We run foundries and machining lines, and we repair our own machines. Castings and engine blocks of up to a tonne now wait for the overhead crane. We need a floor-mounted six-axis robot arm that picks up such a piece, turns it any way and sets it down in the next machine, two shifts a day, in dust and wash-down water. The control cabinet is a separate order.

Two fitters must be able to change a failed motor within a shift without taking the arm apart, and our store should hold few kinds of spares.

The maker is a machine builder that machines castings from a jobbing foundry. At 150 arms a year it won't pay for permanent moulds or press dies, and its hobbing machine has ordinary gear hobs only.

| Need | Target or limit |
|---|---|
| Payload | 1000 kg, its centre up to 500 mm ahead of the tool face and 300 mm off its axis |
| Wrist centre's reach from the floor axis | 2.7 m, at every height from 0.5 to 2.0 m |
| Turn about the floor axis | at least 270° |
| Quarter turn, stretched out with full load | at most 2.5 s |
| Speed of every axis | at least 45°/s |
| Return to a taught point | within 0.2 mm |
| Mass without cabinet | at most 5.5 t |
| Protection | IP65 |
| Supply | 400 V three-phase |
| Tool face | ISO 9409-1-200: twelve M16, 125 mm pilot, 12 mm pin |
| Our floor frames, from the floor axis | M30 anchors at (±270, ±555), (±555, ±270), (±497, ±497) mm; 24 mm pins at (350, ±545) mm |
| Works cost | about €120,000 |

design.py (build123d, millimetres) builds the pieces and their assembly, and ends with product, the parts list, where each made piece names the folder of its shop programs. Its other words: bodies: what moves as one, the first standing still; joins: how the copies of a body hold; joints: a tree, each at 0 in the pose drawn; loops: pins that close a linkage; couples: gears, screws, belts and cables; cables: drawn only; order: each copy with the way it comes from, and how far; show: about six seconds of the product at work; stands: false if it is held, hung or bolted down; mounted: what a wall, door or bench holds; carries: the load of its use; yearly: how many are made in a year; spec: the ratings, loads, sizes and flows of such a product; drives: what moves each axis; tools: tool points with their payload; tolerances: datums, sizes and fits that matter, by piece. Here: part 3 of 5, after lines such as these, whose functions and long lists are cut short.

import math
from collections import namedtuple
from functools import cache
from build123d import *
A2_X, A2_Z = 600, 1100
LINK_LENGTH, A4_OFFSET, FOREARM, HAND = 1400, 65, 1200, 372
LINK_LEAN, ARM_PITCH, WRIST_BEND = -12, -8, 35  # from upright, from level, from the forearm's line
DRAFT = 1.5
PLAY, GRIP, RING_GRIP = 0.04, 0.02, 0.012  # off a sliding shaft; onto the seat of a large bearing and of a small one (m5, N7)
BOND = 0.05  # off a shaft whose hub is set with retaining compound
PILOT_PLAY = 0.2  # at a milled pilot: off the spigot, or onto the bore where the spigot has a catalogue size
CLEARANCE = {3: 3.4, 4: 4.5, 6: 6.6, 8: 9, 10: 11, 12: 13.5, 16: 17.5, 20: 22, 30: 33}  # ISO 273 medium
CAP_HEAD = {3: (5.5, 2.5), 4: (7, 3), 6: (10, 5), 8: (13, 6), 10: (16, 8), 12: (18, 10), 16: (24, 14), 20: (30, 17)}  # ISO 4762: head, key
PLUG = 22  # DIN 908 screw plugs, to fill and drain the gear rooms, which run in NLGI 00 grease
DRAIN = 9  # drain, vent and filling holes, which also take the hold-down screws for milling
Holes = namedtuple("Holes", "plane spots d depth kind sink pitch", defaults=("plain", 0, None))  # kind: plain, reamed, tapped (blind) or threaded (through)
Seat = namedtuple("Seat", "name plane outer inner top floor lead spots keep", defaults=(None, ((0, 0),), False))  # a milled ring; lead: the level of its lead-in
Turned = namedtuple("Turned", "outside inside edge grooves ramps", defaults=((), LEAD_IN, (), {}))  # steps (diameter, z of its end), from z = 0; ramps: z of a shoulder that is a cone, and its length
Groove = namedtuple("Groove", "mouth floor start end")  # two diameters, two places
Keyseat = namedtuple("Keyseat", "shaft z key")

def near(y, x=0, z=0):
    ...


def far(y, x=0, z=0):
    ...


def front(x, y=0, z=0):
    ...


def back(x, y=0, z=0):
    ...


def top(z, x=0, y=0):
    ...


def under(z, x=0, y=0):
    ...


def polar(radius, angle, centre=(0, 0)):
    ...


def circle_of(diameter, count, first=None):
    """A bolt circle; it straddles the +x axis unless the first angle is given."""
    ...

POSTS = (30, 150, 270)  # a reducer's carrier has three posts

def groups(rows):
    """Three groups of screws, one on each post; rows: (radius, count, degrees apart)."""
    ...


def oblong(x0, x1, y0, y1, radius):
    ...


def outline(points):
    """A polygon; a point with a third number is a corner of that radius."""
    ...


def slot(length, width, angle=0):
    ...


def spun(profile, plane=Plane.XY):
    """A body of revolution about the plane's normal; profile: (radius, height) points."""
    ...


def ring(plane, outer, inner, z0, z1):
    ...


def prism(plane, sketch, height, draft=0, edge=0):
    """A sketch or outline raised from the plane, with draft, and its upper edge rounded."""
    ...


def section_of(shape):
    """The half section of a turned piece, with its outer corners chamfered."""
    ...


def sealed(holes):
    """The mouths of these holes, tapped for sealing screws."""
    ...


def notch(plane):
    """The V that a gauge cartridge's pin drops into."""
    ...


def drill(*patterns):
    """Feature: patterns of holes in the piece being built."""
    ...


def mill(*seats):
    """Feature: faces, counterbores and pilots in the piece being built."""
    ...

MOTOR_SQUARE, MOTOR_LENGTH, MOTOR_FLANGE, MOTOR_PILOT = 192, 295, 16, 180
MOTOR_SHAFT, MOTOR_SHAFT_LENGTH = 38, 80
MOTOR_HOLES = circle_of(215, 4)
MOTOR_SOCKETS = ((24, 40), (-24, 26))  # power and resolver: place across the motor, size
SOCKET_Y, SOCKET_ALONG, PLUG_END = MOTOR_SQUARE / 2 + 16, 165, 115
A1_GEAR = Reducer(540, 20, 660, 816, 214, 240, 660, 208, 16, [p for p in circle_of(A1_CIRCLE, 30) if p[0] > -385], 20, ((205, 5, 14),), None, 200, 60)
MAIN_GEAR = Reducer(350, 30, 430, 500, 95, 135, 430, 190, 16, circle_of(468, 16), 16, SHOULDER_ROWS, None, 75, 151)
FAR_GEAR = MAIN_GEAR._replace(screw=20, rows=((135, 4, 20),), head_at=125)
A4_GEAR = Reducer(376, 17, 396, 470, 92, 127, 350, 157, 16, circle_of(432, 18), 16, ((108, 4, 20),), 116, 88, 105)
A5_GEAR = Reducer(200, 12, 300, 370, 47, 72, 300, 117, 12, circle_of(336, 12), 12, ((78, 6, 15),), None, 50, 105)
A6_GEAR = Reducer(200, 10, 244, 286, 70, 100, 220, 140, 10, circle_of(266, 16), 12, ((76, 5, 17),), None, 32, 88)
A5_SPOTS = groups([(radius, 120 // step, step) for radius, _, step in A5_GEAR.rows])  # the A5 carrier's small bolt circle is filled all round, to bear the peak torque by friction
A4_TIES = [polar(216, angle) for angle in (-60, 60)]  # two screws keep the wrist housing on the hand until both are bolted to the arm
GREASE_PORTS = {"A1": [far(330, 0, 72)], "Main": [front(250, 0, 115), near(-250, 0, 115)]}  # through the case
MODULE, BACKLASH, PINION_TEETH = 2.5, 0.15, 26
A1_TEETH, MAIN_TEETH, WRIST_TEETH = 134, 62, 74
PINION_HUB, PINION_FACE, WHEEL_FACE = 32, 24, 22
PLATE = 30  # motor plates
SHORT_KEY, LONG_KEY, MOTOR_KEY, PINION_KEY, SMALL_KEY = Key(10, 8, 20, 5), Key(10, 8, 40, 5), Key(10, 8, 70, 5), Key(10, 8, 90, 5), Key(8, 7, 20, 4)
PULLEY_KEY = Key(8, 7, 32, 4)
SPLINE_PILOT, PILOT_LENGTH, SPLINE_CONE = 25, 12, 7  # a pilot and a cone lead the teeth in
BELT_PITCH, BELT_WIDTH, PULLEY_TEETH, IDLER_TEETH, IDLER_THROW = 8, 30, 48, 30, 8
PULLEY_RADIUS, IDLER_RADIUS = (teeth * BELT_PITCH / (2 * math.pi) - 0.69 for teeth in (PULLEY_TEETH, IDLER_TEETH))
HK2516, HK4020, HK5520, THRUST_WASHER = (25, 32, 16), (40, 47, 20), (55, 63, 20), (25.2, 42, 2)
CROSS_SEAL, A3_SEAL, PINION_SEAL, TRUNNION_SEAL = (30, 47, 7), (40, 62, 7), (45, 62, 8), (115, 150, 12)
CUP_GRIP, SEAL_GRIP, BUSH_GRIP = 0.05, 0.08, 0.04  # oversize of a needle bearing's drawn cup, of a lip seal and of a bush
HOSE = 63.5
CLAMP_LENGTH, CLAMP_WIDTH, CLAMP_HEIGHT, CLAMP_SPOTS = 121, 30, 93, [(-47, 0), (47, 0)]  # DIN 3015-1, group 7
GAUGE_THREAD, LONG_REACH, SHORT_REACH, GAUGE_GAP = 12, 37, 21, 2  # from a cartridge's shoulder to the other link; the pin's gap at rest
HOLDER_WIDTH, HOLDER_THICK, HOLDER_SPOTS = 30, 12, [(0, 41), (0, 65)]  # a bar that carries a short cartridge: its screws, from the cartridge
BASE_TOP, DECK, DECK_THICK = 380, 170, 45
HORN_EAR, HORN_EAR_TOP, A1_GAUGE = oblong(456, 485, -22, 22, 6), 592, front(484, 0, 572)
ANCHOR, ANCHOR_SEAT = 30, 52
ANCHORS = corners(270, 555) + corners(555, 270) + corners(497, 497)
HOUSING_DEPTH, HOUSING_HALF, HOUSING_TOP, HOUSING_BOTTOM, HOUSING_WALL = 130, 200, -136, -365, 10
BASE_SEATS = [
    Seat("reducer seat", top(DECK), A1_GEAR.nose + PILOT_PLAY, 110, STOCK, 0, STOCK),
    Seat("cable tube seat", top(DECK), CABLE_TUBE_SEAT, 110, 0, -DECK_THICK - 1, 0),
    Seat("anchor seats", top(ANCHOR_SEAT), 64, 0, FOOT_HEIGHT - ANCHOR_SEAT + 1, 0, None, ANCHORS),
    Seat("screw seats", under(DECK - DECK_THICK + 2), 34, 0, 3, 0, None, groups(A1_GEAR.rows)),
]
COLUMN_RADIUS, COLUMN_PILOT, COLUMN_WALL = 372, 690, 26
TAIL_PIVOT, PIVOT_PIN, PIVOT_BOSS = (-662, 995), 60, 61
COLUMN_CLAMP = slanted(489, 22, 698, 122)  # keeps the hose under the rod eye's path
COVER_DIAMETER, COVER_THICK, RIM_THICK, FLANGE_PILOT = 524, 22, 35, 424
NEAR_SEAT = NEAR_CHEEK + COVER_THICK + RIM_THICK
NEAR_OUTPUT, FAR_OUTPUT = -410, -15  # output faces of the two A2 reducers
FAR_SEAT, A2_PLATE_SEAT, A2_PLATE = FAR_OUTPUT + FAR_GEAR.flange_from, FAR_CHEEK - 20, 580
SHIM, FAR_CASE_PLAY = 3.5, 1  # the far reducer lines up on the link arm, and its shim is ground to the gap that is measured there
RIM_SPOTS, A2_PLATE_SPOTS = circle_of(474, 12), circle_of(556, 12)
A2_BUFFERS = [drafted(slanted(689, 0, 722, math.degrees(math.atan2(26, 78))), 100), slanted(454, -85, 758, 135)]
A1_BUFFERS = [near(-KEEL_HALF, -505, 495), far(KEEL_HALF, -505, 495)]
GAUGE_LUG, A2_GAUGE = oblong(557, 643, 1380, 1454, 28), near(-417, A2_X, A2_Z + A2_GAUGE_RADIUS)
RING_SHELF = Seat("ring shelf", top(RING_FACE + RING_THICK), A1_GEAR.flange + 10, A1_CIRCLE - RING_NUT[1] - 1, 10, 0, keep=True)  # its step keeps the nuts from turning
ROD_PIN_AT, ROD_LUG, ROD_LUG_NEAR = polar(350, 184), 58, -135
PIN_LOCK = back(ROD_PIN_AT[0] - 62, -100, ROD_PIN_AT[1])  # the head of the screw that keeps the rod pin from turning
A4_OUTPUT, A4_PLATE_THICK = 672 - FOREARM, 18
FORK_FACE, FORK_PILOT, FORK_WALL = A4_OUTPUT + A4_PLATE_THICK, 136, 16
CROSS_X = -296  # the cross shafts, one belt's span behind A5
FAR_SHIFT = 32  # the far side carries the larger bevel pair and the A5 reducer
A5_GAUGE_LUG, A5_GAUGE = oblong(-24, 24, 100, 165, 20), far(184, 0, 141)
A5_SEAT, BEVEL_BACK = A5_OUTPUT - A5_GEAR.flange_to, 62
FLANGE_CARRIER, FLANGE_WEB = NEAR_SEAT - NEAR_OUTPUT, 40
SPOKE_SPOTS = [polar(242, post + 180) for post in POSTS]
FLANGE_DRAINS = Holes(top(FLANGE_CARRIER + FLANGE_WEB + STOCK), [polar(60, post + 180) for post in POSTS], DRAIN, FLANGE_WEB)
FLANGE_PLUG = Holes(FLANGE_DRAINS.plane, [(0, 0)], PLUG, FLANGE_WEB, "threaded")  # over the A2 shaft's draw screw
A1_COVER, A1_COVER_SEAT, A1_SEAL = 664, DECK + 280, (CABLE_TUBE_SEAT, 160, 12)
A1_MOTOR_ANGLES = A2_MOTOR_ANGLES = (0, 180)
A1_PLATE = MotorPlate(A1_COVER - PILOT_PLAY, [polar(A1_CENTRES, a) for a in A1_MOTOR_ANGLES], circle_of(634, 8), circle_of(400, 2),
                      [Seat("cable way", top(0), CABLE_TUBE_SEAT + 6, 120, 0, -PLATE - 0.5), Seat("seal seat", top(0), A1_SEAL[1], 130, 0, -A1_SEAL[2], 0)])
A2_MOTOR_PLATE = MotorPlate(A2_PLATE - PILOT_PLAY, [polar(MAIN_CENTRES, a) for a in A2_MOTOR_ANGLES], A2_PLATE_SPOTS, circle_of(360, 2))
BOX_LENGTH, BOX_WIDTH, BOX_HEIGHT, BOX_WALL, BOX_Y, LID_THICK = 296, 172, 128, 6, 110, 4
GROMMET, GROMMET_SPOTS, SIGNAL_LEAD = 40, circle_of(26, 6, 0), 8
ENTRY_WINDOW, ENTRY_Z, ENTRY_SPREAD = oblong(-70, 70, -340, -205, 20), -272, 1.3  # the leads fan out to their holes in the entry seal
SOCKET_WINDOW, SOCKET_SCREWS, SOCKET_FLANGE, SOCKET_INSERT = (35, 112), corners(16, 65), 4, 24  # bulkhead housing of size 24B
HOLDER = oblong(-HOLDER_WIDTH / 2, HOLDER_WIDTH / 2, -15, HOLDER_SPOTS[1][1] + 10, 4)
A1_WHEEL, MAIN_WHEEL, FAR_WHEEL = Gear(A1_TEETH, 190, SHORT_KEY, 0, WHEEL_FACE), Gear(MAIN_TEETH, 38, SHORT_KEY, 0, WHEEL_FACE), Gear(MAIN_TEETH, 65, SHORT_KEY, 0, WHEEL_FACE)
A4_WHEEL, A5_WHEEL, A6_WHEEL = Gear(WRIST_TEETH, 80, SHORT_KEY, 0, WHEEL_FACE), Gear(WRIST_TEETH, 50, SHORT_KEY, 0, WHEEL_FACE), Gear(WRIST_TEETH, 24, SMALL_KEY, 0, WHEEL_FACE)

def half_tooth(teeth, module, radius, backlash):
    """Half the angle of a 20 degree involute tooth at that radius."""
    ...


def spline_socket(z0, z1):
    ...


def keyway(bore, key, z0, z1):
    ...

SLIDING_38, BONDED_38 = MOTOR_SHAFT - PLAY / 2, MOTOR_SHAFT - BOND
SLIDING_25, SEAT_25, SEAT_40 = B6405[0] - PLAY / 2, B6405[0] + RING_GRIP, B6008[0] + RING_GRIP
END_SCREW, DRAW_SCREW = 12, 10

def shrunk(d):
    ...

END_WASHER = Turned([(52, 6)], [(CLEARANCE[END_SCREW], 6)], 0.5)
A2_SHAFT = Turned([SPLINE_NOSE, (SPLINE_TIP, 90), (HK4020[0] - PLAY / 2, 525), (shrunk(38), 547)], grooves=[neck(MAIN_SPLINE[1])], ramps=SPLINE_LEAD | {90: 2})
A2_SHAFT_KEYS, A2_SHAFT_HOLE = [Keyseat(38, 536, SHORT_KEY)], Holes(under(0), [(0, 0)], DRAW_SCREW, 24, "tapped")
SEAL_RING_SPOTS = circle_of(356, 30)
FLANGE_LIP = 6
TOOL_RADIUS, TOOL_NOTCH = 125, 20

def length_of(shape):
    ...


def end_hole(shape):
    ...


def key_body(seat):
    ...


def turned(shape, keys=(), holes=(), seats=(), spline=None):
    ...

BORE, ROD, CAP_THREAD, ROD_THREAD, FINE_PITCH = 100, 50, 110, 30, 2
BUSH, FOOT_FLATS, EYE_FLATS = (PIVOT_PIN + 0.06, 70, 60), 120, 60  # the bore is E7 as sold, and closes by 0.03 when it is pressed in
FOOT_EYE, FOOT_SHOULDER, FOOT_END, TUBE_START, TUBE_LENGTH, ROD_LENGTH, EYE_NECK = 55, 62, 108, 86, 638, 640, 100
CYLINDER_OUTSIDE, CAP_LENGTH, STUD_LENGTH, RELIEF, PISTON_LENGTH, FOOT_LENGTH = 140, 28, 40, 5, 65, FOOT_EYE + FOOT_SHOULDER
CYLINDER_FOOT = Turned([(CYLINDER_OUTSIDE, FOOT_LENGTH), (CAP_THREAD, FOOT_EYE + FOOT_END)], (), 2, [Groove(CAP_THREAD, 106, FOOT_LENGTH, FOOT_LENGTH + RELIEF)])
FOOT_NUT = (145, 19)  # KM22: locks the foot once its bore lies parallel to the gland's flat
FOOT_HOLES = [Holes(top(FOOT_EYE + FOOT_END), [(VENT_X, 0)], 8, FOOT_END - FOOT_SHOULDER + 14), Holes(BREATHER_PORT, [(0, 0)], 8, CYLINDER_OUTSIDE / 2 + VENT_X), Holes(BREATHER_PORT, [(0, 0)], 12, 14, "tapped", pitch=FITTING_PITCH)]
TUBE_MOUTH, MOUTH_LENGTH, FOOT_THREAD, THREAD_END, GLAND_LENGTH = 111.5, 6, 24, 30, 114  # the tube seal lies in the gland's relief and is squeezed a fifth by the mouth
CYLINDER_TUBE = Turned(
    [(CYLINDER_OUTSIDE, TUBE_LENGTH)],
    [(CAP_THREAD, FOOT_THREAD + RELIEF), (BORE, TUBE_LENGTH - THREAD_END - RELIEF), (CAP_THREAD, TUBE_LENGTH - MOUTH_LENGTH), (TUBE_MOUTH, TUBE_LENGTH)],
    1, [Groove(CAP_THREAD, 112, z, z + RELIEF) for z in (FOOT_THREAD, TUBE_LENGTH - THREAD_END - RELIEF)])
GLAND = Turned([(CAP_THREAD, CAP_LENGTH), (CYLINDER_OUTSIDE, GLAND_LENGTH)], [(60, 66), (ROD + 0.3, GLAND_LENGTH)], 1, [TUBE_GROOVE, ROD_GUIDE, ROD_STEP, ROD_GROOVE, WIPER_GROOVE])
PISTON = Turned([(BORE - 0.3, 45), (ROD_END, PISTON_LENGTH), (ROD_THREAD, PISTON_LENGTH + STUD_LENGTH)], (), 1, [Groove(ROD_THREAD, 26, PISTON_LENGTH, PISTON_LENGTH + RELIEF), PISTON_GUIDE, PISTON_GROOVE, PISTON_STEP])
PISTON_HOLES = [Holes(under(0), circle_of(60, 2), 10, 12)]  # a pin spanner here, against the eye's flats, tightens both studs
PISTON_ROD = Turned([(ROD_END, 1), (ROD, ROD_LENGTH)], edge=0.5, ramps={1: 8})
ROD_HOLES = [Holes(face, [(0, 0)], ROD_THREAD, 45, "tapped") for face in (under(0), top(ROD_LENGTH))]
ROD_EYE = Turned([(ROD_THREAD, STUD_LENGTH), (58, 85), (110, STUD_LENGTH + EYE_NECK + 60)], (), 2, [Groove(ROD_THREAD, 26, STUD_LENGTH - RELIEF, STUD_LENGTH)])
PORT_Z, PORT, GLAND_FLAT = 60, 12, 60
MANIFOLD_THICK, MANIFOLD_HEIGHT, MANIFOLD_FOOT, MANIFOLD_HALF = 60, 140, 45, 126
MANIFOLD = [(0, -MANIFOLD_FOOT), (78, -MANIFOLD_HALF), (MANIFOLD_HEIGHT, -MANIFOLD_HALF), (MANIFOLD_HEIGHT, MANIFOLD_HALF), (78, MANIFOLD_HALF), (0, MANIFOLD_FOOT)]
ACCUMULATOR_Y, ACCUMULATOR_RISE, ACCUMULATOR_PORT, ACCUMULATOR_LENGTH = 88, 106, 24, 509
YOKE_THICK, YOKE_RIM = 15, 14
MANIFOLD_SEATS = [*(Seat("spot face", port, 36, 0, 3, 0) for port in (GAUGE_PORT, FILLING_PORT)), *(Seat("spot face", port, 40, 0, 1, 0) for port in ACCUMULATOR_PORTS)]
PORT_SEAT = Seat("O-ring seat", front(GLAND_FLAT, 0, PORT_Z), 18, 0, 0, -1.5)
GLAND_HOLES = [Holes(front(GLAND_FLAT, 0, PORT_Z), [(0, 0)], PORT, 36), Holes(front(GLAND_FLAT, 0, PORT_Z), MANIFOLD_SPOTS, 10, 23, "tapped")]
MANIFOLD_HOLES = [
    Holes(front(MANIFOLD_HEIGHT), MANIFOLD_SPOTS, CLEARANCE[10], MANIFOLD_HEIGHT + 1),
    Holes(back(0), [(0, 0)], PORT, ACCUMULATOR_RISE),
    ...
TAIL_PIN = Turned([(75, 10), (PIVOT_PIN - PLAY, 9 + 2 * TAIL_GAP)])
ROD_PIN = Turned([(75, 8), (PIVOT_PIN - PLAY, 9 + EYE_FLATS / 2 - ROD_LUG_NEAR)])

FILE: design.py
ROD_PIN_HOLES = [Holes(back(-PIVOT_PIN / 2, 0, 9 + EYE_FLATS / 2 - PIN_LOCK.origin.Y), [(0, 0)], 12.5, 8)]
KEEPER = Turned([(90, 10)], [(CLEARANCE[END_SCREW], 10)])


def eye_seat(z, flats):
    return Seat("bush seat", near(-flats / 2, 0, z), BUSH[1], 0, 0, -flats - 1, 0)


def eye(shape, z, flats, holes=()):
    """A turned end with two flats and a cross bore for its bush."""
    with BuildPart() as part:
        add(turned(shape, holes=holes))
        add([prism(face, oblong(-80, 80, -10, 300, 0), 30) for face in (near(-flats / 2), far(flats / 2))], mode=Mode.SUBTRACT)
        mill(eye_seat(z, flats))
    return part.part


make_cylinder_foot = cache(lambda: eye(CYLINDER_FOOT, FOOT_EYE, FOOT_FLATS, FOOT_HOLES))
make_rod_eye = cache(lambda: eye(ROD_EYE, STUD_LENGTH + EYE_NECK, EYE_FLATS))
make_cylinder_tube = cache(lambda: turned(CYLINDER_TUBE))
make_piston = cache(lambda: turned(PISTON, holes=PISTON_HOLES))
make_piston_rod = cache(lambda: turned(PISTON_ROD, holes=ROD_HOLES))
make_tail_pin = cache(lambda: turned(TAIL_PIN, holes=[end_hole(TAIL_PIN)]))
make_rod_pin = cache(lambda: turned(ROD_PIN, holes=[end_hole(ROD_PIN), *ROD_PIN_HOLES]))
make_keeper = cache(lambda: turned(KEEPER))


@cache
def make_gland():
    with BuildPart() as part:
        add(turned(GLAND))
        add(prism(front(GLAND_FLAT), oblong(-60, 60, 0, GLAND_LENGTH + 1, 0), 20), mode=Mode.SUBTRACT)
        mill(PORT_SEAT)
        drill(*GLAND_HOLES)
    return part.part


def yoke_outline():
    """Rests on the cylinder and carries the accumulators' gas ends."""
    rise, tube = GLAND_FLAT + ACCUMULATOR_RISE, CYLINDER_OUTSIDE / 2
    with BuildSketch() as sketch:
        add(outline([(-tube - YOKE_RIM, -72, 70), (rise + 30, -ACCUMULATOR_Y - 34, 28), (rise + 30, ACCUMULATOR_Y + 34, 28), (-tube - YOKE_RIM, 72, 70)]))
        Circle(tube + 0.4, mode=Mode.SUBTRACT)
        with Locations((rise, -ACCUMULATOR_Y), (rise, ACCUMULATOR_Y)):
            Circle(ACCUMULATOR_PORT / 2 + 1, mode=Mode.SUBTRACT)
    return sketch.sketch


@cache
def make_yoke():
    with BuildPart() as part:
        extrude(yoke_outline(), YOKE_THICK)
    return part.part


@cache
def make_manifold():
    with BuildPart() as part:
        extrude(outline(MANIFOLD), MANIFOLD_THICK / 2, both=True)
        mill(*MANIFOLD_SEATS)
        drill(*MANIFOLD_HOLES)
    return part.part


# ---- Bought: fasteners, bearings and fittings ----
def hexagon(plane, across, height):
    return prism(plane, [polar(across / math.sqrt(3), 60 * k) for k in range(6)], height)


@cache
def make_screw(d, length):
    head, key = CAP_HEAD[d]
    with BuildPart() as part:
        add(spun([(0, -length), (d / 2 - 0.4, -length), (d / 2, 0.4 - length), (d / 2, 0), (head / 2, 0), (head / 2, 0.9 * d), (head / 2 - 0.1 * d, d), (0, d)]))
        add(hexagon(top(0.45 * d), key, d), mode=Mode.SUBTRACT)
    return part.part


@cache
def make_countersunk_screw(d, length):
    with BuildPart() as part:
        add(spun([(0, -length), (d / 2, -length), (d / 2, -0.62 * d), (1.12 * d, 0), (0, 0)]))
        add(hexagon(top(-0.4 * d), 4, d), mode=Mode.SUBTRACT)
    return part.part


@cache
def make_set_screw(d, length):
    with BuildPart() as part:
        add(spun([(0, -length), (d / 2 - 0.6, -length), (d / 2, 0.6 - length), (d / 2, 0), (0, 0)]))
        add(hexagon(top(-d / 2), d / 2, d), mode=Mode.SUBTRACT)
    return part.part


@cache
def make_anchor_bolt():
    # Head and washer of an M30 anchor; its shank is drawn down to the floor only
    with BuildPart() as part:
        add(spun([(0, -ANCHOR_SEAT), (ANCHOR / 2, -ANCHOR_SEAT), (ANCHOR / 2, 0), (28, 0), (28, 4), (0, 4)]))
        add(hexagon(top(4), 46, 19))
    return part.part


@cache
def make_oil_plug():
    with BuildPart() as part:
        add(spun([(0, -14), (PLUG / 2, -14), (PLUG / 2, 0), (13.5, 0), (13.5, 4), (0, 4)]))
        add(hexagon(top(-4), 10, 8), mode=Mode.SUBTRACT)
    return part.part


@cache
def make_key(key):
    return prism(front(0), slot(key.length, key.width, 90), key.height)


@cache
def make_ring(bore, outside, width, grip=0):
    # A washer, spacer, bush or dowel; needle bearings are drawn as such rings too
    return turned(Turned([(outside + grip, width)], [(bore, width)] if bore else (), 0.4))


@cache
def make_groove_ring(groove, lip=0):
    """A guide ring, step seal or wiper, from z = 0; a lip is drawn into the face that it runs on."""
    way = math.copysign(1, groove.floor - groove.mouth)
    return ring(top(0), *sorted((groove.floor - way * PLAY, groove.mouth + way * (PLAY - lip)), reverse=True), 0.15, groove.end - groove.start - 0.15)


@cache
def make_u_cup(groove):
    """From z = 0; it opens toward +z, and both lips are drawn into their faces."""
    inner, outer = sorted(d / 2 for d in groove[:2])
    height, wall = groove.end - groove.start - 0.2, (outer - inner) / 3
    half = [(0.2, 0), (-wall / 4, height - 1), (0.2, height), (wall, height), (1.3 * wall, height / 2)]
    return spun([(outer - r, z) for r, z in half] + [(inner + r, z) for r, z in reversed(half)])


@cache
def make_lip_seal(bore, outside, width):
    """Its lip is drawn 0.5 into the shaft and looks toward +z."""
    r, case = bore / 2, (outside + SEAL_GRIP) / 2
    return spun([(r + 1, 0), (case - 0.5, 0), (case, 0.5), (case, width), (case - 2, width), (case - 2, 2), (r + 2.5, 2), (r + 1.6, width - 1), (r - 0.5, width - 1), (r - 0.5, width - 3)])

@cache
def make_end_cap(outside, width):
    """A rubber-covered cup that opens toward +z."""
    case = (outside + SEAL_GRIP) / 2
    return spun([(0, 0), (case, 0), (case, width - 0.5), (case - 0.5, width), (case - 2, width), (case - 2, 2), (0, 2)])


@cache
def make_circlip(groove, width):
    """It lies on the groove's floor and against its wall at z = 0; its eyes are left out."""
    inner, outer = sorted((groove.floor, groove.floor + math.copysign(2 * width, groove.mouth - groove.floor)))
    with BuildPart() as part:
        add(ring(top(0), outer, inner, 0.15 - groove.end + groove.start, 0))
        Box(outer, 8, 10, align=(Align.MIN, Align.CENTER, Align.CENTER), mode=Mode.SUBTRACT)
    return part.part


def ball_track(bore, outside, width, gap=0):
    # Balls and rollers reach into both rings; they are drawn as one band
    reach = 0.2 * (outside - bore) - 2 * gap
    return Groove(outside - reach, bore + reach, width / 3 - gap, 2 * width / 3 + gap)


@cache
def make_inner_ring(bore, outside, width, caged=False):
    return turned(Turned([(bore + 0.32 * (outside - bore), width)], [(bore, width)], 0.5, [ball_track(bore, outside, width, 0.05)] * caged))


@cache
def make_ball_cage(bore, outside, width):
    with BuildPart() as part:
        add(ring(top(0), bore + 0.68 * (outside - bore), bore + 0.32 * (outside - bore) + 0.05, 1, width - 1))
        add(ring(top(0), *ball_track(bore, outside, width)))
    return part.part


@cache
def make_outer_ring(bore, outside, width, caged=False):
    inside = bore + (0.68 if caged else 0.32) * (outside - bore) + 0.05
    return turned(Turned([(outside + RING_GRIP, width)], [(inside, width)], 0.5, [ball_track(bore, outside, width, 0.05)] * caged))


@cache
def make_o_ring(bore, cord):
    with BuildPart() as part:
        Torus((bore + cord) / 2, cord / 2)
    return part.part


@cache
def make_buffer(d, height, stud):
    return spun([(0, -1.25 * stud), (stud / 2, -1.25 * stud), (stud / 2, 0), (d / 2, 0), (d / 2, height, height / 3), (0, height)])


@cache
def make_gauge_cartridge(reach):
    """With its cap; the pin is drawn at rest, in one with the body."""
    r, end = GAUGE_THREAD / 2, GAUGE_GAP - reach
    with BuildPart() as part:
        add(spun([(0, end), (2, end + 1.2), (2, end + 3), (r, end + 3), (r, 0), (10, 0), (10, 24, 3), (0, 24)]))
        add(hexagon(top(0), 22, 8))
    return part.part


@cache
def make_hose_clamp():
    """One half; its back lies on z = 0."""
    with BuildPart() as part:
        add(prism(top(0), oblong(-CLAMP_LENGTH / 2, CLAMP_LENGTH / 2, -CLAMP_WIDTH / 2, CLAMP_WIDTH / 2, 4), CLAMP_HEIGHT / 2))
        add(ring(near(0, 0, CLAMP_HEIGHT / 2), HOSE, 0, -CLAMP_WIDTH, CLAMP_WIDTH), mode=Mode.SUBTRACT)
        drill(Holes(top(CLAMP_HEIGHT / 2), CLAMP_SPOTS, CLEARANCE[6], CLAMP_HEIGHT / 2))
    return part.part


@cache
def make_socket():
    """A bulkhead housing of size 24B with its gasket, contact insert, two levers and cap."""
    width, length = SOCKET_WINDOW
    with BuildPart() as part:
        add(prism(top(0), oblong(-21.7, 21.7, -70, 70, 5), SOCKET_FLANGE))
        add(prism(top(SOCKET_FLANGE), oblong(-21, 21, -60, 60, 7), 48, 0, 5))
        add(prism(top(-SOCKET_INSERT), oblong(0.5 - width / 2, width / 2 - 0.5, 1 - length / 2, length / 2 - 1, 4), SOCKET_INSERT))
        add([prism(top(16), oblong(-28, 28, y - 14, y + 14, 4), 16) for y in (-40, 40)])
        drill(Holes(top(SOCKET_FLANGE), SOCKET_SCREWS, CLEARANCE[4], SOCKET_FLANGE + 1))
    return part.part


@cache
def make_grommet():
    """Seals and grips six leads in the floor of a box and the wall under it."""
    r = GROMMET / 2 + 0.2
    with BuildPart() as part:
        add(spun([(0, -HOUSING_WALL - 3), (r, -HOUSING_WALL - 3), (r + 1.5, -HOUSING_WALL), (r, -HOUSING_WALL), (r, BOX_WALL), (r + 4, BOX_WALL), (r + 4, BOX_WALL + 3), (0, BOX_WALL + 3)]))
        drill(Holes(top(BOX_WALL + 3), GROMMET_SPOTS, SIGNAL_LEAD, BOX_WALL + HOUSING_WALL + 6))
    return part.part


@cache
def make_entry_seal():
    """Shuts the connector housing's window, which squeezes it onto all nineteen leads."""
    window = outline(ENTRY_WINDOW)
    with BuildPart() as part:
        add(prism(top(0), offset(window, 2, mode=Mode.PRIVATE), HOUSING_WALL, -DRAFT))
        add(prism(top(HOUSING_WALL), offset(window, 6, mode=Mode.PRIVATE), 4))
        for d, place in [*(lead for branch in BRANCHES.values() for lead in leads_of(branch)), (SIGNAL_LEAD, SWITCH_PLACE)]:
            drill(Holes(top(HOUSING_WALL + 4), [entry_spot(*place)], d, HOUSING_WALL + 4))
    return part.part


LUG_THICK, LUG_BARREL = 1.5, (0, 26, 4.5)  # the barrel's mouth


@cache
def make_cable_lug():
    with BuildPart() as part:
        with BuildSketch():
            Circle(7)
            Rectangle(8, LUG_BARREL[1], align=(Align.CENTER, Align.MIN))
            Circle(4.2, mode=Mode.SUBTRACT)
        extrude(amount=LUG_THICK)
        add(ring(far(LUG_BARREL[1], 0, LUG_BARREL[2]), 8, 0, -12, 0))
    return part.part


@cache
def make_breather():
    with BuildPart() as part:
        add(spun([(0, -10), (6, -10), (6, 0), (7, 0), (7, 9, 2), (0, 9)]))
        add(hexagon(top(0), 17, 5))
    return part.part


@cache
def make_filling_valve():
    with BuildPart() as part:
        add(spun([(0, -14), (PLUG / 2, -14), (PLUG / 2, 0), (9, 0), (9, 18, 2), (0, 18)]))
        add(hexagon(top(0), 27, 8))
    return part.part


@cache
def make_accumulator():
    """A bladder accumulator of 6 litres: the oil port at z = 0, the gas valve at the far end."""
    port = ACCUMULATOR_PORT / 2
    with BuildPart() as part:
        add(spun([(0, -18), (port, -18), (port, 0), (19, 0), (19, 10), (24, 10), (24, 71), (84, 131, 70), (84, ACCUMULATOR_LENGTH - 10, 45), (26, ACCUMULATOR_LENGTH - 4), (26, ACCUMULATOR_LENGTH),
                  (port, ACCUMULATOR_LENGTH), (port, ACCUMULATOR_LENGTH + 34), (0, ACCUMULATOR_LENGTH + 34)]))
        add(spun([(0, -18), (6, -18), (6, 71), (75, 137, 62), (75, ACCUMULATOR_LENGTH - 20, 38), (0, ACCUMULATOR_LENGTH - 14)]), mode=Mode.SUBTRACT)
    return part.part


@cache
def make_nut(d, across, height):
    with BuildPart() as part:
        add(hexagon(top(0), across, height))
        drill(Holes(top(height), [(0, 0)], d, height + 1))
    return part.part


@cache
def make_foot_nut():
    d, width = FOOT_NUT
    with BuildPart() as part:
        add(turned(Turned([(d, width)], [(CAP_THREAD, width)])))
        with PolarLocations(d / 2, 4, 45):
            Box(10, 12, 2 * width, mode=Mode.SUBTRACT)
    return part.part


@cache
def make_pressure_gauge():
    with BuildPart() as part:
        add(spun([(0, -12), (6, -12), (6, 0), (10, 0), (10, 12), (31.5, 12, 3), (31.5, 40), (28, 40), (28, 38), (0, 38)]))
        add(hexagon(top(0), 22, 9))
    return part.part


# ---- Bought: servo motor; z = 0 is its flange's face ----
MOTOR_BEARING, MOTOR_BEARINGS_AT = (45, 85, 19), (8, 246)
STATOR_DIAMETER, ROTOR_DIAMETER, AIR_GAP, STACK, END_TURNS = 170, 120, 1, (32, 202), 12  # the end turns stand over the front bearing and the brake's hub
ROTOR_VOIDS = (6, 82, 24)  # lightening holes through the rotor's stack: count, circle, diameter
RESOLVER_AT = (267, 287)
ROTOR_END = Holes(under(1 - MOTOR_SHAFT_LENGTH), [(0, 0)], END_SCREW, 28, "tapped")


@cache
def make_motor_housing():
    half, notch = MOTOR_SQUARE / 2, 63
    cross = [point for turn in (1, 1j, -1, -1j) for x, y, r in ((half - 2, -notch, 10), (half - 2, notch, 10), (notch, notch, 8)) for p in [complex(x, y) * turn] for point in [(p.real, p.imag, r)]]
    with BuildPart() as part:
        add(prism(top(0), oblong(-half, half, -half, half, 28), MOTOR_FLANGE))
        add(ring(top(0), MOTOR_PILOT - PLAY, 0, -4, 0))
        add(prism(top(MOTOR_FLANGE), cross, MOTOR_LENGTH - MOTOR_FLANGE - 34))
        add(prism(top(MOTOR_LENGTH - 34), cross, 34, 12))
        for angle in (90, 180, 270):  # cooling grooves
            add([prism(top(34), oblong(x - 4, x + 4, half - 6, half + 4, 0), 210).rotate(Axis.Z, angle) for x in (-36, -12, 12, 36)], mode=Mode.SUBTRACT)
        for x, d in MOTOR_SOCKETS:
            add(prism(far(half - 4, x, SOCKET_ALONG), oblong(-d / 2, d / 2, -d / 2, d / 2, 4), SOCKET_Y - half + d / 2 + 2, 0, 3))
            add(ring(top(0, x, SOCKET_Y), d - 10, 0, PLUG_END, SOCKET_ALONG))
        first, second = MOTOR_BEARINGS_AT
        seat, width, bore, boss, floor = MOTOR_BEARING[1] / 2, MOTOR_BEARING[2], STATOR_DIAMETER / 2, ROTOR_DIAMETER / 2, STACK[0] - END_TURNS - 2
        add(spun([(0, -4), (32, -4), (32, 2), (23, 2), (23, first), (seat, first), (seat, first + width + 3), (boss, first + width + 3), (boss, floor), (bore, floor), (bore, second - 2),
                  (seat, second - 2), (seat, second + width), (26, second + width), (26, RESOLVER_AT[1] + 2), (0, RESOLVER_AT[1] + 2)]), mode=Mode.SUBTRACT)
        drill(Holes(top(MOTOR_FLANGE), MOTOR_HOLES, CLEARANCE[12], MOTOR_FLANGE + 1))
    return part.part


@cache
def make_motor_stator():
    bore = ROTOR_DIAMETER + 2 * AIR_GAP
    with BuildPart() as part:
        add(ring(top(0), STATOR_DIAMETER, bore, *STACK))
        add(ring(top(0), STATOR_DIAMETER - 8, bore + 6, STACK[0] - END_TURNS, STACK[1] + END_TURNS))
    return part.part


@cache
def make_motor_rotor():
    journal, (first, second), width = MOTOR_BEARING[0] / 2 - PLAY / 2, MOTOR_BEARINGS_AT, MOTOR_BEARING[2]
    with BuildPart() as part:
        add(spun([(0, -MOTOR_SHAFT_LENGTH + 1), (18, -MOTOR_SHAFT_LENGTH + 1), (SLIDING_38 / 2, -MOTOR_SHAFT_LENGTH + 2), (SLIDING_38 / 2, 0), (journal, 0), (journal, first + width + 0.05), (26, first + width + 0.05),
                  (26, second - 0.05), (journal, second - 0.05), (journal, second + width), (8.5, second + width), (8.5, RESOLVER_AT[1]), (0, RESOLVER_AT[1])]))
        add(ring(top(0), ROTOR_DIAMETER, 0, *STACK))
        count, circle, d = ROTOR_VOIDS
        add([ring(top(0, *spot), d, 0, *STACK) for spot in circle_of(circle, count)], mode=Mode.SUBTRACT)
        add(key_body(Keyseat(MOTOR_SHAFT, -MOTOR_SHAFT_LENGTH / 2, MOTOR_KEY)))
        drill(ROTOR_END)
    return part.part


@cache
def make_motor_brake():
    hub, start, step, end = ROTOR_DIAMETER / 2, STACK[1] + 4, STACK[1] + END_TURNS + 2, MOTOR_BEARINGS_AT[1] - 2
    return spun([(26.2, start), (hub, start), (hub, step), (80, step), (80, end), (26.2, end)])


@cache
def make_motor_resolver():
    return ring(top(0), 52, 17.4, *RESOLVER_AT)


# ---- Bought: cycloidal reducers ----
# Their discs are drawn round and go with the carrier, and the cranks are plain bars in one with it; teeth, pins and the orbit are left out
DISC_GAP, REAR_WALL = 2, 3  # a case that no screws pass through is closed at the rear
COLLAR = Turned([(90, 38)], [(MAIN_GEAR.sun + 2, 5), (54, 29), (A3_SEAL[1], 38)])  # on a main reducer's rear wall; at A3 a lip seal in it keeps the grease out of the arm
COLLAR_AT = MAIN_GEAR.length - REAR_WALL
Inside = namedtuple("Inside", "start seat journal width first second")
Sun = namedtuple("Sun", "start shape keyseat socket", defaults=(None, None))  # socket: the z of its floor and of its mouth
REDUCERS = {  # sizes, the recess in the output face, the input shaft
    "A1": (A1_GEAR, 0, Sun(20, Turned([(200, 235), (shrunk(A1_WHEEL.bore), 257)], [(150, 257)]), Keyseat(A1_WHEEL.bore, 266, SHORT_KEY))),
    "Main": (MAIN_GEAR, 0, Sun(30, Turned([(75, 160)], [(CLEARANCE[DRAW_SCREW], 160)]), socket=(120, 190))),
    "Far": (FAR_GEAR, 0, Sun(20, Turned([(75, 206), (shrunk(FAR_WHEEL.bore), 228)], [(46, 182), (HK4020[1], 228)]), Keyseat(FAR_WHEEL.bore, 237, SHORT_KEY))),
    "A4": (A4_GEAR, FORK_PILOT, Sun(20, Turned([(88, 162), (shrunk(A4_WHEEL.bore), 184)], [(58, 140), (HK5520[1], 184)]), Keyseat(A4_WHEEL.bore, 193, SHORT_KEY))),
    "A5": (A5_GEAR, 80, Sun(15, Turned([(A5_GEAR.sun, 102)]), socket=(70, 15))),
    "A6": (A6_GEAR, 0, Sun(15, Turned([(32, 243), (SEAT_25, 258), (24 - BOND, 288)]), Keyseat(24, 288, SMALL_KEY))),
}
HOLDER_PADS = {  # on the far side of a case, in line with the notch
    name: back(HOLDER_THICK - SHORT_REACH - radius, 0, z)
    for name, radius, z in (("A4", A4_GEAR.nose / 2, -A4_PLATE_THICK / 2), ("A6", TOOL_RADIUS, FLANGE_LIP - TOOL_NOTCH))
}


def inside_of(gear):
    """Where a reducer's case starts, the radii and width of its main bearings, and where the two lie."""
    radius = min(gear.body, gear.rear) / 2
    seat, width, start = radius - round(0.07 * radius + 6), round(0.15 * gear.length), gear.nose_length + 3
    return Inside(start, seat, seat - round(0.09 * radius), width, start + 10, gear.length - 5 - width)


def carrier_posts(gear, grown=0):
    inside, margin = inside_of(gear), 1.1 * gear.screw
    r0, r1 = max(gear.rows[-1][0] - margin, gear.sun / 2 + 12) - grown, min(gear.rows[0][0] + margin, inside.journal - 4) + grown
    half = max((count - 1) * step / 2 + math.degrees((margin + grown) / radius) for radius, count, step in gear.rows)
    with BuildSketch() as sketch:
        for post in POSTS:
            with BuildLine():
                outer, inner = CenterArc((0, 0), r1, post - half, 2 * half), CenterArc((0, 0), r0, post - half, 2 * half)
                Line(outer @ 0, inner @ 0)
                Line(outer @ 1, inner @ 1)
            make_face()
        with PolarLocations(0.65 * inside.journal, 3, POSTS[0] + 60):  # the three cranks
            Circle(0.09 * inside.journal + grown)
    return sketch.sketch


def grease_ports(name):
    return [Holes(face, [(0, 0)], DRAIN, math.hypot(face.origin.X, face.origin.Y) - inside_of(REDUCERS[name][0]).seat + 7) for face in GREASE_PORTS.get(name, ())]


def case_holes(name):
    gear = REDUCERS[name][0]
    thick = gear.flange_to - gear.flange_from
    own = {
        "A1": [Holes(top(A1_COVER_SEAT - DECK), A1_PLATE.screws, 12, 26, "tapped")],
        "A4": [Holes(top(gear.flange_to), [(-x, y) for x, y in A4_TIES], CLEARANCE[10], thick)],
        "A5": [notch(under(inside_of(gear).start, 0, A5_GAUGE.origin.Z))],
    }
    holder = [Holes(HOLDER_PADS[name], HOLDER_SPOTS, 6, 12, "tapped")] if name in HOLDER_PADS else []
    return [Holes(top(gear.flange_to), gear.case_spots, CLEARANCE[gear.case_screw], thick), *own.get(name, ()), *holder, *grease_ports(name), *map(sealed, grease_ports(name))]


def reducer_case(name):
    gear = REDUCERS[name][0]
    i = inside_of(gear)
    body, flange, rear = gear.body / 2 - PLAY / 2, gear.flange / 2, gear.rear / 2 - PLAY / 2
    outside = [(body - 2, i.start), (body, i.start + 2), (body, gear.flange_from), (flange - 1, gear.flange_from), (flange, gear.flange_from + 1), (flange, gear.flange_to - 1), (flange - 1, gear.flange_to)]
    if gear is A1_GEAR:  # its collar centres the column and holds the gear cover
        seat = A1_COVER_SEAT - DECK
        outside += [((COLUMN_PILOT - PILOT_PLAY) / 2, gear.flange_to), ((COLUMN_PILOT - PILOT_PLAY) / 2, seat - 18), (340, seat - 14), (340, seat + 10), (A1_COVER / 2, seat + 10), (A1_COVER / 2, seat), (i.seat, seat)]
    else:
        wall = [(i.seat, gear.length)] if gear.head_at else [(gear.sun / 2 + 1, gear.length), (gear.sun / 2 + 1, gear.length - REAR_WALL), (i.seat, gear.length - REAR_WALL)]
        outside += [(rear, gear.flange_to), (rear, gear.length - 2), (rear - 2, gear.length), *wall]
    with BuildPart() as part:
        add(spun([*outside, (i.seat, i.second), (i.seat - 6, i.second), (i.seat - 6, i.first + i.width), (i.seat, i.first + i.width), (i.seat, i.start)]))
        if gear is MAIN_GEAR:
            add(spun(section_of(COLLAR), top(COLLAR_AT)))
        if name in HOLDER_PADS:
            pad, end = HOLDER_PADS[name], HOLDER[2][1] + 1
            add(prism(pad, oblong(-HOLDER_WIDTH / 2, HOLDER_WIDTH / 2, i.start + 2 - pad.origin.Z, end, 0), -16))
            add(prism(pad, oblong(-HOLDER_WIDTH, HOLDER_WIDTH, 0, end, 0), 10), mode=Mode.SUBTRACT)
        drill(*case_holes(name))
    return part.part


def carrier_holes(gear):
    spots = A5_SPOTS if gear is A5_GEAR else groups(gear.rows)
    if gear.head_at:
        return [Holes(under(0), spots, CLEARANCE[gear.screw], gear.head_at), *([Holes(under(0), SEAL_RING_SPOTS, 8, gear.nose_length, "threaded")] if gear is A4_GEAR else [])]
    return [Holes(under(0), spots, gear.screw, 2.2 * gear.screw, "tapped")]


def reducer_carrier(gear, recess=0):
    i, gap = inside_of(gear), 0.05
    bore, nose, journal, lip = gear.sun / 2 + gap, gear.nose / 2 - PLAY / 2, i.journal - gap, i.journal + 4
    end = gear.length if gear.head_at else gear.length - REAR_WALL - 0.5
    mouth = [(bore, 8), (recess / 2, 8), (recess / 2, 0)] if recess else [(bore, 0)]
    with BuildPart() as part:
        add(spun([*mouth, (nose - 1, 0), (nose, 1), (nose, gear.nose_length), (lip, gear.nose_length), (lip, i.first - gap), (journal, i.first - gap), (journal, i.first + i.width), (bore, i.first + i.width)]))
        extrude(top(i.first + i.width) * carrier_posts(gear), i.second - i.first - i.width)
        add(spun([(bore, i.second), (journal, i.second), (journal, i.second + i.width + gap), (lip, i.second + i.width + gap), (lip, end), (bore, end)]))
        drill(*carrier_holes(gear))
        if gear.head_at:
            mill(Seat("counterbores", top(gear.head_at), CAP_HEAD[gear.screw][0] + 3, 0, gear.length, 0, None, groups(gear.rows)))
    return part.part


def disc_thickness(gear):
    i = inside_of(gear)
    return (i.second - i.first - i.width - DISC_GAP) / 2


def reducer_disc(gear):
    with BuildPart() as part:
        with BuildSketch():
            Circle(inside_of(gear).seat - 7)
            Circle(gear.sun / 2 + 4, mode=Mode.SUBTRACT)
            add(carrier_posts(gear, 0.05), mode=Mode.SUBTRACT)
        extrude(amount=disc_thickness(gear))
    return part.part


def reducer_bearing(gear):
    i = inside_of(gear)
    return ring(top(0), 2 * i.seat, 2 * i.journal, 0, i.width)


def reducer_seal(gear):
    """A lip seal; its lip is drawn 0.8 into the carrier."""
    i = inside_of(gear)
    land, z0, z1 = i.journal + 4, i.start, i.first - 2
    return spun([(land + 1, z0), (i.seat, z0), (i.seat, z1), (i.seat - 2, z1), (i.seat - 2, z0 + 2), (land + 2.5, z0 + 2), (land + 1.6, z1), (land - 0.8, z1), (land - 0.8, z1 - 2)])


def reducer_input(gear, sun):
    """The sun shaft; its collar runs between the carrier's two plates."""
    i = inside_of(gear)
    with BuildPart() as part:
        add(spun([(r, z + sun.start) for r, z in section_of(sun.shape)]))
        add(ring(top(0), gear.sun + 6, gear.sun - 2, i.first + i.width + 0.05, i.second - 0.05))
        if sun.keyseat:
            add(key_body(sun.keyseat), mode=Mode.SUBTRACT)
        if sun.socket:
            floor, mouth = sun.socket
            teeth = floor + math.copysign(PILOT_LENGTH - 1, mouth - floor)
            add([ring(top(0), SPLINE_PILOT, 0, *sorted((floor, teeth))), spline_socket(*sorted((teeth, mouth)))], mode=Mode.SUBTRACT)
    return part.part


Unit = namedtuple("Unit", "case carrier input disc bearing seal")


@cache
def make_reducer(name):
    gear, recess, sun = REDUCERS[name]
    return Unit(reducer_case(name), reducer_carrier(gear, recess), reducer_input(gear, sun), reducer_disc(gear), reducer_bearing(gear), reducer_seal(gear))


# ---- Bought: mitre gears (apex at the origin), pulleys and belts of pitch 8M ----
Mitre = namedtuple("Mitre", "module teeth face bore key hub front back")
SMALL_MITRE = Mitre(3, 24, 14, 24, SMALL_KEY, 42, 30, BEVEL_BACK)
LARGE_MITRE = Mitre(4, 28, 18, 24, SMALL_KEY, 46, 32 + FAR_SHIFT, BEVEL_BACK + FAR_SHIFT)
TUBE_MITRE = LARGE_MITRE._replace(bore=50, key=SHORT_KEY, hub=76)
PULLEY_LENGTH, PULLEY_FLANGE = BELT_WIDTH + 8, 128
TAPER = [(32.75, PULLEY_LENGTH - 32), (35, PULLEY_LENGTH)]  # of a taper bush 2012
TENSIONER_HEIGHT, TENSIONER_GRIP = 47, 38


@cache
def make_mitre_gear(gear, driven):
    """A driving gear has a tooth over its keyway, a driven one a gap."""
    pitch, step = gear.module * gear.teeth / 2, gear.module / math.sqrt(2)
    toe = 1 - gear.face / (pitch * math.sqrt(2))
    tip, root = (pitch + step, pitch - step), (pitch - 2 * step, pitch + 2 * step)
    boss = gear.bore / 2 + 4
    web = [(toe * root[0] - (gear.front - toe * root[1]) / 3, gear.front)] if gear.front > toe * root[1] + 2 else []
    heel = [(pitch - 3 * step, pitch + 3 * step), (gear.hub / 2, max(pitch + 3 * step, gear.front + 10))]
    profile = [(gear.bore / 2, gear.front), *web, (toe * root[0], toe * root[1]), (toe * tip[0], toe * tip[1]), tip, *heel, (gear.hub / 2, gear.back - 2), (boss, gear.back - 2), (boss, gear.back), (gear.bore / 2, gear.back)]
    virtual, radius = gear.teeth * math.sqrt(2), pitch * math.sqrt(2)
    flank = [(h, (radius + h) * math.radians(180 / virtual - half_tooth(virtual, gear.module, radius + h, 2 * BACKLASH))) for h in (gear.module * k for k in (-1.25, -0.6, 0, 0.6, 1.3))]
    gap = [Vector(pitch + h / math.sqrt(2), side * w, pitch - h / math.sqrt(2)) for side in (1, -1) for h, w in flank[::side]]
    cutter = Solid.make_loft([Wire.make_polygon([p * size for p in gap]) for size in (toe - 0.06, 1.06)], ruled=True)
    with BuildPart() as part:
        add(spun(profile))
        add([cutter.rotate(Axis.Z, 360 * (k + 0.5 * (not driven)) / gear.teeth) for k in range(gear.teeth)], mode=Mode.SUBTRACT)
        add(keyway(gear.bore, gear.key, gear.front - 4, gear.back), mode=Mode.SUBTRACT)
    return part.part


@cache
def make_pulley():
    with BuildPart() as part:
        with BuildSketch(top(5)):
            Circle(PULLEY_RADIUS)
            with PolarLocations(PULLEY_RADIUS - 0.9, PULLEY_TEETH):
                Circle(2.7, mode=Mode.SUBTRACT)
        extrude(amount=BELT_WIDTH + 2)
        add([ring(top(0), PULLEY_FLANGE, 0, z, z + 1) for z in (4, PULLEY_LENGTH - 1)])
        add(spun([(0, 0), (TAPER[0][0], 0), *TAPER, (0, PULLEY_LENGTH)]), mode=Mode.SUBTRACT)
    return part.part


@cache
def make_taper_bush():
    """Its two screws draw it into the pulley and shut it on the shaft; they are drawn in one with it."""
    with BuildPart() as part:
        add(spun([(SLIDING_25 / 2, TAPER[0][1]), *TAPER, (SLIDING_25 / 2, PULLEY_LENGTH)]))
        add([keyway(25, PULLEY_KEY, 0, 40), prism(top(0), oblong(-40, 0, -1, 1, 0), 40)], mode=Mode.SUBTRACT)
        add([hexagon(top(PULLEY_LENGTH - 6, 0, y), 5.5, 6) for y in (-30, 30)], mode=Mode.SUBTRACT)
    return part.part


@cache
def make_tensioner():
    """A key in its socket turns the eccentric about the screw: half a turn lifts the belt 16 and takes up 1.7 of its length."""
    # The idler is drawn in one with its eccentric and doesn't turn with the belt
    with BuildPart() as part:
        add(ring(top(0, 0, -IDLER_THROW), 35, 0, 0, TENSIONER_HEIGHT))
        with BuildSketch(top(TENSIONER_HEIGHT, 0, -IDLER_THROW)):
            Circle(IDLER_RADIUS)
            with PolarLocations(IDLER_RADIUS - 0.9, IDLER_TEETH):
                Circle(2.8, mode=Mode.SUBTRACT)
        extrude(amount=-BELT_WIDTH - 2)
        add([ring(top(0), 14, 0, TENSIONER_GRIP, TENSIONER_HEIGHT), hexagon(top(TENSIONER_GRIP, 0, -18), 8, 10)], mode=Mode.SUBTRACT)
        drill(Holes(top(TENSIONER_GRIP), [(0, 0)], CLEARANCE[8], TENSIONER_GRIP))
    return part.part


@cache
def make_belt():
    span, deep = -CROSS_X, PULLEY_RADIUS - 0.8
    teeth = [polar(deep, side * 360 * k / PULLEY_TEETH + 90, (side * -span / 2, 0)) for side in (1, -1) for k in range(1, PULLEY_TEETH // 2)]
    teeth += [(k * BELT_PITCH - span / 2, side * deep) for side in (1, -1) for k in range(span // BELT_PITCH + 1)]
    with BuildPart() as part:
        with BuildSketch():
            SlotCenterToCenter(span, 2 * PULLEY_RADIUS + 5)
            SlotCenterToCenter(span, 2 * PULLEY_RADIUS, mode=Mode.SUBTRACT)
            with Locations(*teeth):
                Circle(2.4)
        extrude(amount=BELT_WIDTH)
    return part.part


# ---- Where the links stand ----
WORLD, SHOULDER_AT = Location(), Pos(A2_X, 0, A2_Z)
LINK = SHOULDER_AT * Rot(0, LINK_LEAN, 0)
LINK_TOP = LINK * Pos(0, 0, LINK_LENGTH)
ARM = LINK_TOP * Rot(0, ARM_PITCH - LINK_LEAN, 0)
FORK = ARM * Pos(FOREARM, 0, A4_OFFSET)
SWING = FORK * Rot(0, WRIST_BEND, 0)
ROD_PIN_PLACE = (LINK * Pos(ROD_PIN_AT[0], 0, ROD_PIN_AT[1])).position
PIVOT_PLACE = Vector(TAIL_PIVOT[0], 0, TAIL_PIVOT[1])
SPAN = (ROD_PIN_PLACE - PIVOT_PLACE).length
CYLINDER = Plane(PIVOT_PLACE, Vector(0, -1, 0).cross(ROD_PIN_PLACE - PIVOT_PLACE), ROD_PIN_PLACE - PIVOT_PLACE).location
FLIP = Rot(180, 0, 0)

# ---- Every copy, with its body and place, in the order of assembly ----
COPIES, MOTORS, JOINS, COUPLES, JOINTS = {}, {}, [], [], []


def copy(name, body, place):
    COPIES.setdefault(name, []).append((body, place))
    return f"{name}-{len(COPIES[name])}"


def places(name):
    return [place for _, place in COPIES[name]]


def on(frame, plane):
    return frame * plane.location


def up(place, z):
    return place * Pos(0, 0, z)


def point(place, *spot):
    return [round(v, 4) for v in (place * Pos(*spot)).position]


def way(place, *along):
    return [round(v, 6) for v in (place * Pos(*(along or (0, 0, 1)))).position - place.position]


def put(copies, place, travel):
    """A step of the order: the copies come along the place's z, from its plus side if travel is positive."""
    return {"put": [copies] if isinstance(copies, str) else copies, "from": way(place, 0, 0, math.copysign(1, travel)), "travel": abs(travel)}


def first(copies):
    return {"put": [copies] if isinstance(copies, str) else copies}


def group(name, steps, place, travel):
    return [{"group": name, "steps": steps}, put("@" + name, place, travel)]


def screws(d, length, body, face, spots=((0, 0),), deep=0):
    return put([copy(f"Screw M{d}x{length}", body, face * Pos(*spot)) for spot in spots], face, length + 2 + deep)


def screws_under_eaves(d, length, body, face, spots):
    """Each comes in from the side and drops into its hole."""
    return [{"put": [copy(f"Screw M{d}x{length}", body, face * Pos(x, y))], "path": [way(face, 0, 0, length + 1), way(face, x, y, 0)]} for x, y in spots]


def pressed(name, body, place, onto, travel):
    new = copy(name, body, place)
    JOINS.append([new, onto, "press"])
    return new, put(new, place, travel)


def bonded(name, body, place, onto, travel):
    new = copy(name, body, place)
    JOINS.append([new, onto, "glue"])
    return new, put(new, place, travel)


def sealing_screws(body, frame, *patterns, travel=22):
    faces = [(on(frame, holes.plane), holes.spots) for holes in patterns]
    return [put([copy("Sealing screw", body, face * Pos(*spot, -1)) for spot in spots], face, travel) for face, spots in faces]


def keys(body, shaft, seats, deep=0):
    return [{"put": [copy(f"Key {key.width}x{key.height}x{key.length}", body, shaft * Pos(d / 2 - key.sunk, 0, z))], "path": [way(shaft, key.height, 0, 0), *([way(shaft, 0, 0, deep)] if deep else [])]}
            for d, z, key in seats]


def bearing(size, place, travel, inner, outer, cage=None):
    """inner, outer: the body of that ring, and the copy that it is pressed to, if any."""
    rings = [copy(f"Bearing {size} {kind} ring", body, place) for kind, (body, _) in (("inner", inner), ("outer", outer))]
    JOINS.extend([new, seat, "press"] for new, (_, seat) in zip(rings, (inner, outer)) if seat)
    return put(rings + ([copy(f"Bearing {size} cage", cage, place)] if cage else []), place, travel)


def spindle(body, carrier, place, follows, ratio, between, **words):
    """A shaft that turns about the place's z, and what drives it."""
    JOINTS.append({"name": body, "type": "hinge", "on": carrier, "moves": body, "at": point(place, 0, 0, 0), "axis": way(place)})
    COUPLES.append({"follows": body, "drive": follows, **({"ratio": ratio} if ratio else {}), "between": between, **words})


def reducer(name, case, carrier, shaft):
    """case, carrier, shaft: the body and place of each."""
    gear = REDUCERS[name][0]
    i = inside_of(gear)
    parts = [("case", *case), ("carrier", *carrier), ("input", *shaft), ("seal", *case)]
    parts += [("bearing", case[0], up(case[1], z)) for z in (i.first, i.second)]
    parts += [("disc", carrier[0], up(carrier[1], i.first + i.width + k * (disc_thickness(gear) + DISC_GAP))) for k in range(2)]
    return [copy(f"{name} reducer {kind}", body, place) for kind, body, place in parts]


def motor(body, rotor, place, shaft):
    parts = [(kind, body, place) for kind in ("housing", "stator", "brake", "resolver")] + [("rotor", rotor, shaft)]
    parts += [(f"bearing {kind} ring", owner, up(place, z)) for z in MOTOR_BEARINGS_AT for kind, owner in (("inner", rotor), ("outer", body))]
    MOTORS[rotor] = body, place, [copy(f"Motor {kind}", owner, spot) for kind, owner, spot in parts]
    return MOTORS[rotor][2]


def meshing(angle, teeth):
    """How far a pinion that stands at this angle from its wheel is turned."""
    return angle + 180 + 180 / PINION_TEETH + angle * teeth / PINION_TEETH


def pinion_stack(body, shoulder, spacers_before, spacers_after):
    """Pinion and spacers on a keyed shaft, drawn against its shoulder by a washer and screw."""
    steps, z = [], 0
    for name in ["Spacer"] * spacers_before + ["Pinion"] + ["Spacer"] * spacers_after:
        steps.append(put(copy(name, body, up(shoulder, z)), shoulder, 110 - z))
        z += PINION_HUB + PINION_FACE if name == "Pinion" else PINION_FACE
    steps += [put(copy("End washer", body, up(shoulder, z)), shoulder, 10), screws(END_SCREW, 30, body, up(shoulder, z + length_of(END_WASHER)))]
    return steps[spacers_before]["put"][0], steps


def geared_motor(rotor, body, face, angle, teeth, wheel, driver, spacer_first, turn):
    place = face * Pos(*polar(MODULE * (teeth + PINION_TEETH) / 2, angle))
    shaft = place * Rot(0, 0, meshing(angle, teeth))
    unit = motor(body, rotor, place * Rot(0, 0, turn), shaft)
    pinion, steps = pinion_stack(rotor, shaft * FLIP, spacer_first, 1 - spacer_first)
    spindle(rotor, body, place, driver, -teeth / PINION_TEETH, [pinion, wheel])
    return [*group(rotor + " with pinion", [first(unit), *steps], place, 110), screws(12, 40, body, up(place, MOTOR_FLANGE), MOTOR_HOLES)]


def plate_steps(name, body, face, plate, travel):
    return [put(copy(name, body, face), face, travel), screws(12, 50, body, face, plate.screws), put([copy("Oil plug", body, face * Pos(*spot)) for spot in plate.plugs], face, 20)]


def fittings(name, body, frame, faces, travel=18):
    return [put(copy(name, body, on(frame, face)), on(frame, face), travel) for face in faces]


def gauge_holder(body, pad, from_behind=False):
    face = up(pad, HOLDER_THICK)
    seat = pad * FLIP if from_behind else face
    return [put(copy("Gauge holder", body, pad), pad, 20), screws(6, 20, body, face, HOLDER_SPOTS), put(copy("Short gauge cartridge", body, seat), seat, SHORT_REACH)]


def hose_clamp(body, place, *way_out):
    halves = [{"put": [copy("Hose clamp", body, half)], "path": [way(place, 0, 0, 20), *way_out]} for half in (place, up(place, CLAMP_HEIGHT) * FLIP)]
    bolts = screws(6, 100, body, up(place, CLAMP_HEIGHT), CLAMP_SPOTS)
    return [*halves, {"put": bolts["put"], "path": [way(place, 0, 0, bolts["travel"]), *way_out]}]

def base_and_column():
    """The column is bolted to its reducer from below; both go onto the base, which stands on trestles for the carrier's screws."""
    seat, face = on(WORLD, top(DECK)), on(WORLD, top(A1_COVER_SEAT + PLATE))
    base = copy("Base", "base", WORLD)
    steps = [first(base), bonded("Cable tube", "base", up(seat, -DECK_THICK), base, 60)[1]]
    unit = reducer("A1", ("column", seat), ("base", seat), ("A1 input", seat))
    spindle("A1 input", "column", seat, "A1", -A1_GEAR.ratio, [unit[2], unit[1]], unit=True)
    keyseat = REDUCERS["A1"][2].keyseat
    built = [first(unit), *sealing_screws("column", seat, *grease_ports("A1")), *keys("A1 input", seat, [keyseat])]
    wheel, step = pressed("A1 wheel", "A1 input", up(seat, keyseat.z - WHEEL_FACE / 2), unit[2], 90)
    built += [step, *plate_steps("A1 gear cover", "column", face, A1_PLATE, 60), pressed("Lip seal", "column", face * FLIP, "A1 gear cover-1", -40)[1]]
    for name, angle in zip(("A1 front rotor", "A1 rear rotor"), A1_MOTOR_ANGLES):
        built += geared_motor(name, "column", face, angle, A1_TEETH, wheel, "A1 input", 0, 180)
    built.append(put(copy("Rotating column", "column", WORLD), WORLD, 420))
    for x, y in A1_GEAR.case_spots:
        nut = RING_SHELF.plane.location * Pos(x, y) * Rot(0, 0, math.degrees(math.atan2(y, x)) - 90)
        built.append({"put": [copy("Ring nut", "column", nut)], "from": way(nut, 0, 1, 0), "travel": 35})
    built.append(screws(16, 70, "column", up(seat, A1_GEAR.flange_from) * FLIP, [(x, -y) for x, y in A1_GEAR.case_spots]))
    steps += [*group("column", built, seat, 440), screws(20, 80, "base", on(WORLD, BASE_SEATS[3].plane), BASE_SEATS[3].spots),
              *({"put": [copy("Anchor bolt", "base", Pos(x, y, ANCHOR_SEAT))], "path": [[0, 0, 60], [x, y, 0]]} for x, y in ANCHORS)]
    steps += fittings("Buffer", "column", WORLD, A1_BUFFERS + A2_BUFFERS) + hose_clamp("column", COLUMN_CLAMP.location, [-200, 0, 130], [0, -80, 0], [0, 0, 700])
    return steps + fittings("Gauge cartridge", "column", WORLD, [A2_GAUGE], LONG_REACH) + fittings("Gauge cartridge", "base", WORLD, [A1_GAUGE], LONG_REACH)


def shoulder():
    toward, away = on(SHOULDER_AT, near(0)), on(SHOULDER_AT, far(0))
    link = copy("Link arm", "link arm", LINK)
    near_unit = reducer("Main", ("link arm", on(LINK, far(NEAR_OUTPUT))), ("column", up(away, NEAR_OUTPUT)), ("A2 near input", up(away, NEAR_OUTPUT)))
    spindle("A2 near input", "column", away, "A2", 1 - MAIN_GEAR.ratio, [near_unit[2], near_unit[0]], unit=True)
    built = [first(link), put(near_unit, toward, 200), screws(16, 70, "link arm", on(LINK, near(NEAR_OUTPUT + MAIN_GEAR.flange_from)), MAIN_GEAR.case_spots),
             *sealing_screws("link arm", on(LINK, far(NEAR_OUTPUT)), *grease_ports("Main"), travel=80)]
    steps = [{"group": "link arm", "steps": built}, {"put": ["@link arm"], "path": [[0, 25, 0], [500, 0, 700]]}]
    flange = up(toward, -NEAR_SEAT)
    steps += [put(copy("A2 flange", "column", flange), flange, 100), screws(16, 50, "column", up(flange, RIM_THICK - 17), RIM_SPOTS),
              screws(16, 70, "column", up(flange, FLANGE_CARRIER + FLANGE_WEB), groups(MAIN_GEAR.rows)), *sealing_screws("column", flange, FLANGE_DRAINS)]
    output, carrier, sun = up(away, FAR_OUTPUT), on(LINK, far(FAR_OUTPUT)), REDUCERS["Far"][2]
    far_unit = reducer("Far", ("column", output), ("link arm", carrier), ("A2 far input", output))
    spindle("A2 far input", "column", away, "A2", FAR_GEAR.ratio, [far_unit[2], far_unit[1]], unit=True)
    steps += [put(copy("A2 shim", "link arm", up(carrier, -SHIM)), away, 320), put(far_unit, away, 320),
              screws(20, 160, "link arm", up(carrier, FAR_GEAR.head_at), groups(FAR_GEAR.rows)), screws(16, 70, "column", up(output, FAR_GEAR.flange_to), FAR_GEAR.case_spots)]
    far_wheel, step = pressed("Far wheel", "A2 far input", up(output, sun.keyseat.z - WHEEL_FACE / 2), far_unit[2], 80)
    steps += [*keys("A2 far input", output, [sun.keyseat]), step, pressed("Needle bearing HK4020", "A2 far input", up(output, sun.start + sun.shape.inside[0][1]), far_unit[2], 80)[1]]

    # The A2 shaft is splined into the near reducer and held by one draw screw, so that it comes out before the link arm does
    sun = REDUCERS["Main"][2]
    start = up(away, NEAR_OUTPUT + sun.socket[0])
    shaft = copy("A2 shaft", "A2 near input", start)
    near_wheel, step = pressed("Main wheel", "A2 near input", up(start, length_of(A2_SHAFT) - WHEEL_FACE), shaft, 60)
    steps += [*group("A2 shaft", [first(shaft), *keys("A2 near input", start, A2_SHAFT_KEYS), step], away, 600), screws(DRAW_SCREW, 110, "A2 near input", up(toward, -NEAR_OUTPUT - sun.start), deep=80),
              *fittings("Oil plug", "column", flange, [FLANGE_PLUG.plane]), put(copy("Spoke cover", "column", up(flange, RIM_THICK)), flange, 30),
              put([copy("Countersunk screw", "column", up(flange, RIM_THICK + COVER_THICK) * Pos(*spot)) for spot in SPOKE_SPOTS], flange, 40)]
    face = up(away, A2_PLATE_SEAT + PLATE)
    steps += plate_steps("A2 motor plate", "column", face, A2_MOTOR_PLATE, 40)
    steps += geared_motor("A2 near rotor", "column", face, A2_MOTOR_ANGLES[0], MAIN_TEETH, near_wheel, "A2 near input", 0, 180)
    return steps + geared_motor("A2 far rotor", "column", face, A2_MOTOR_ANGLES[1], MAIN_TEETH, far_wheel, "A2 far input", 1, 180)
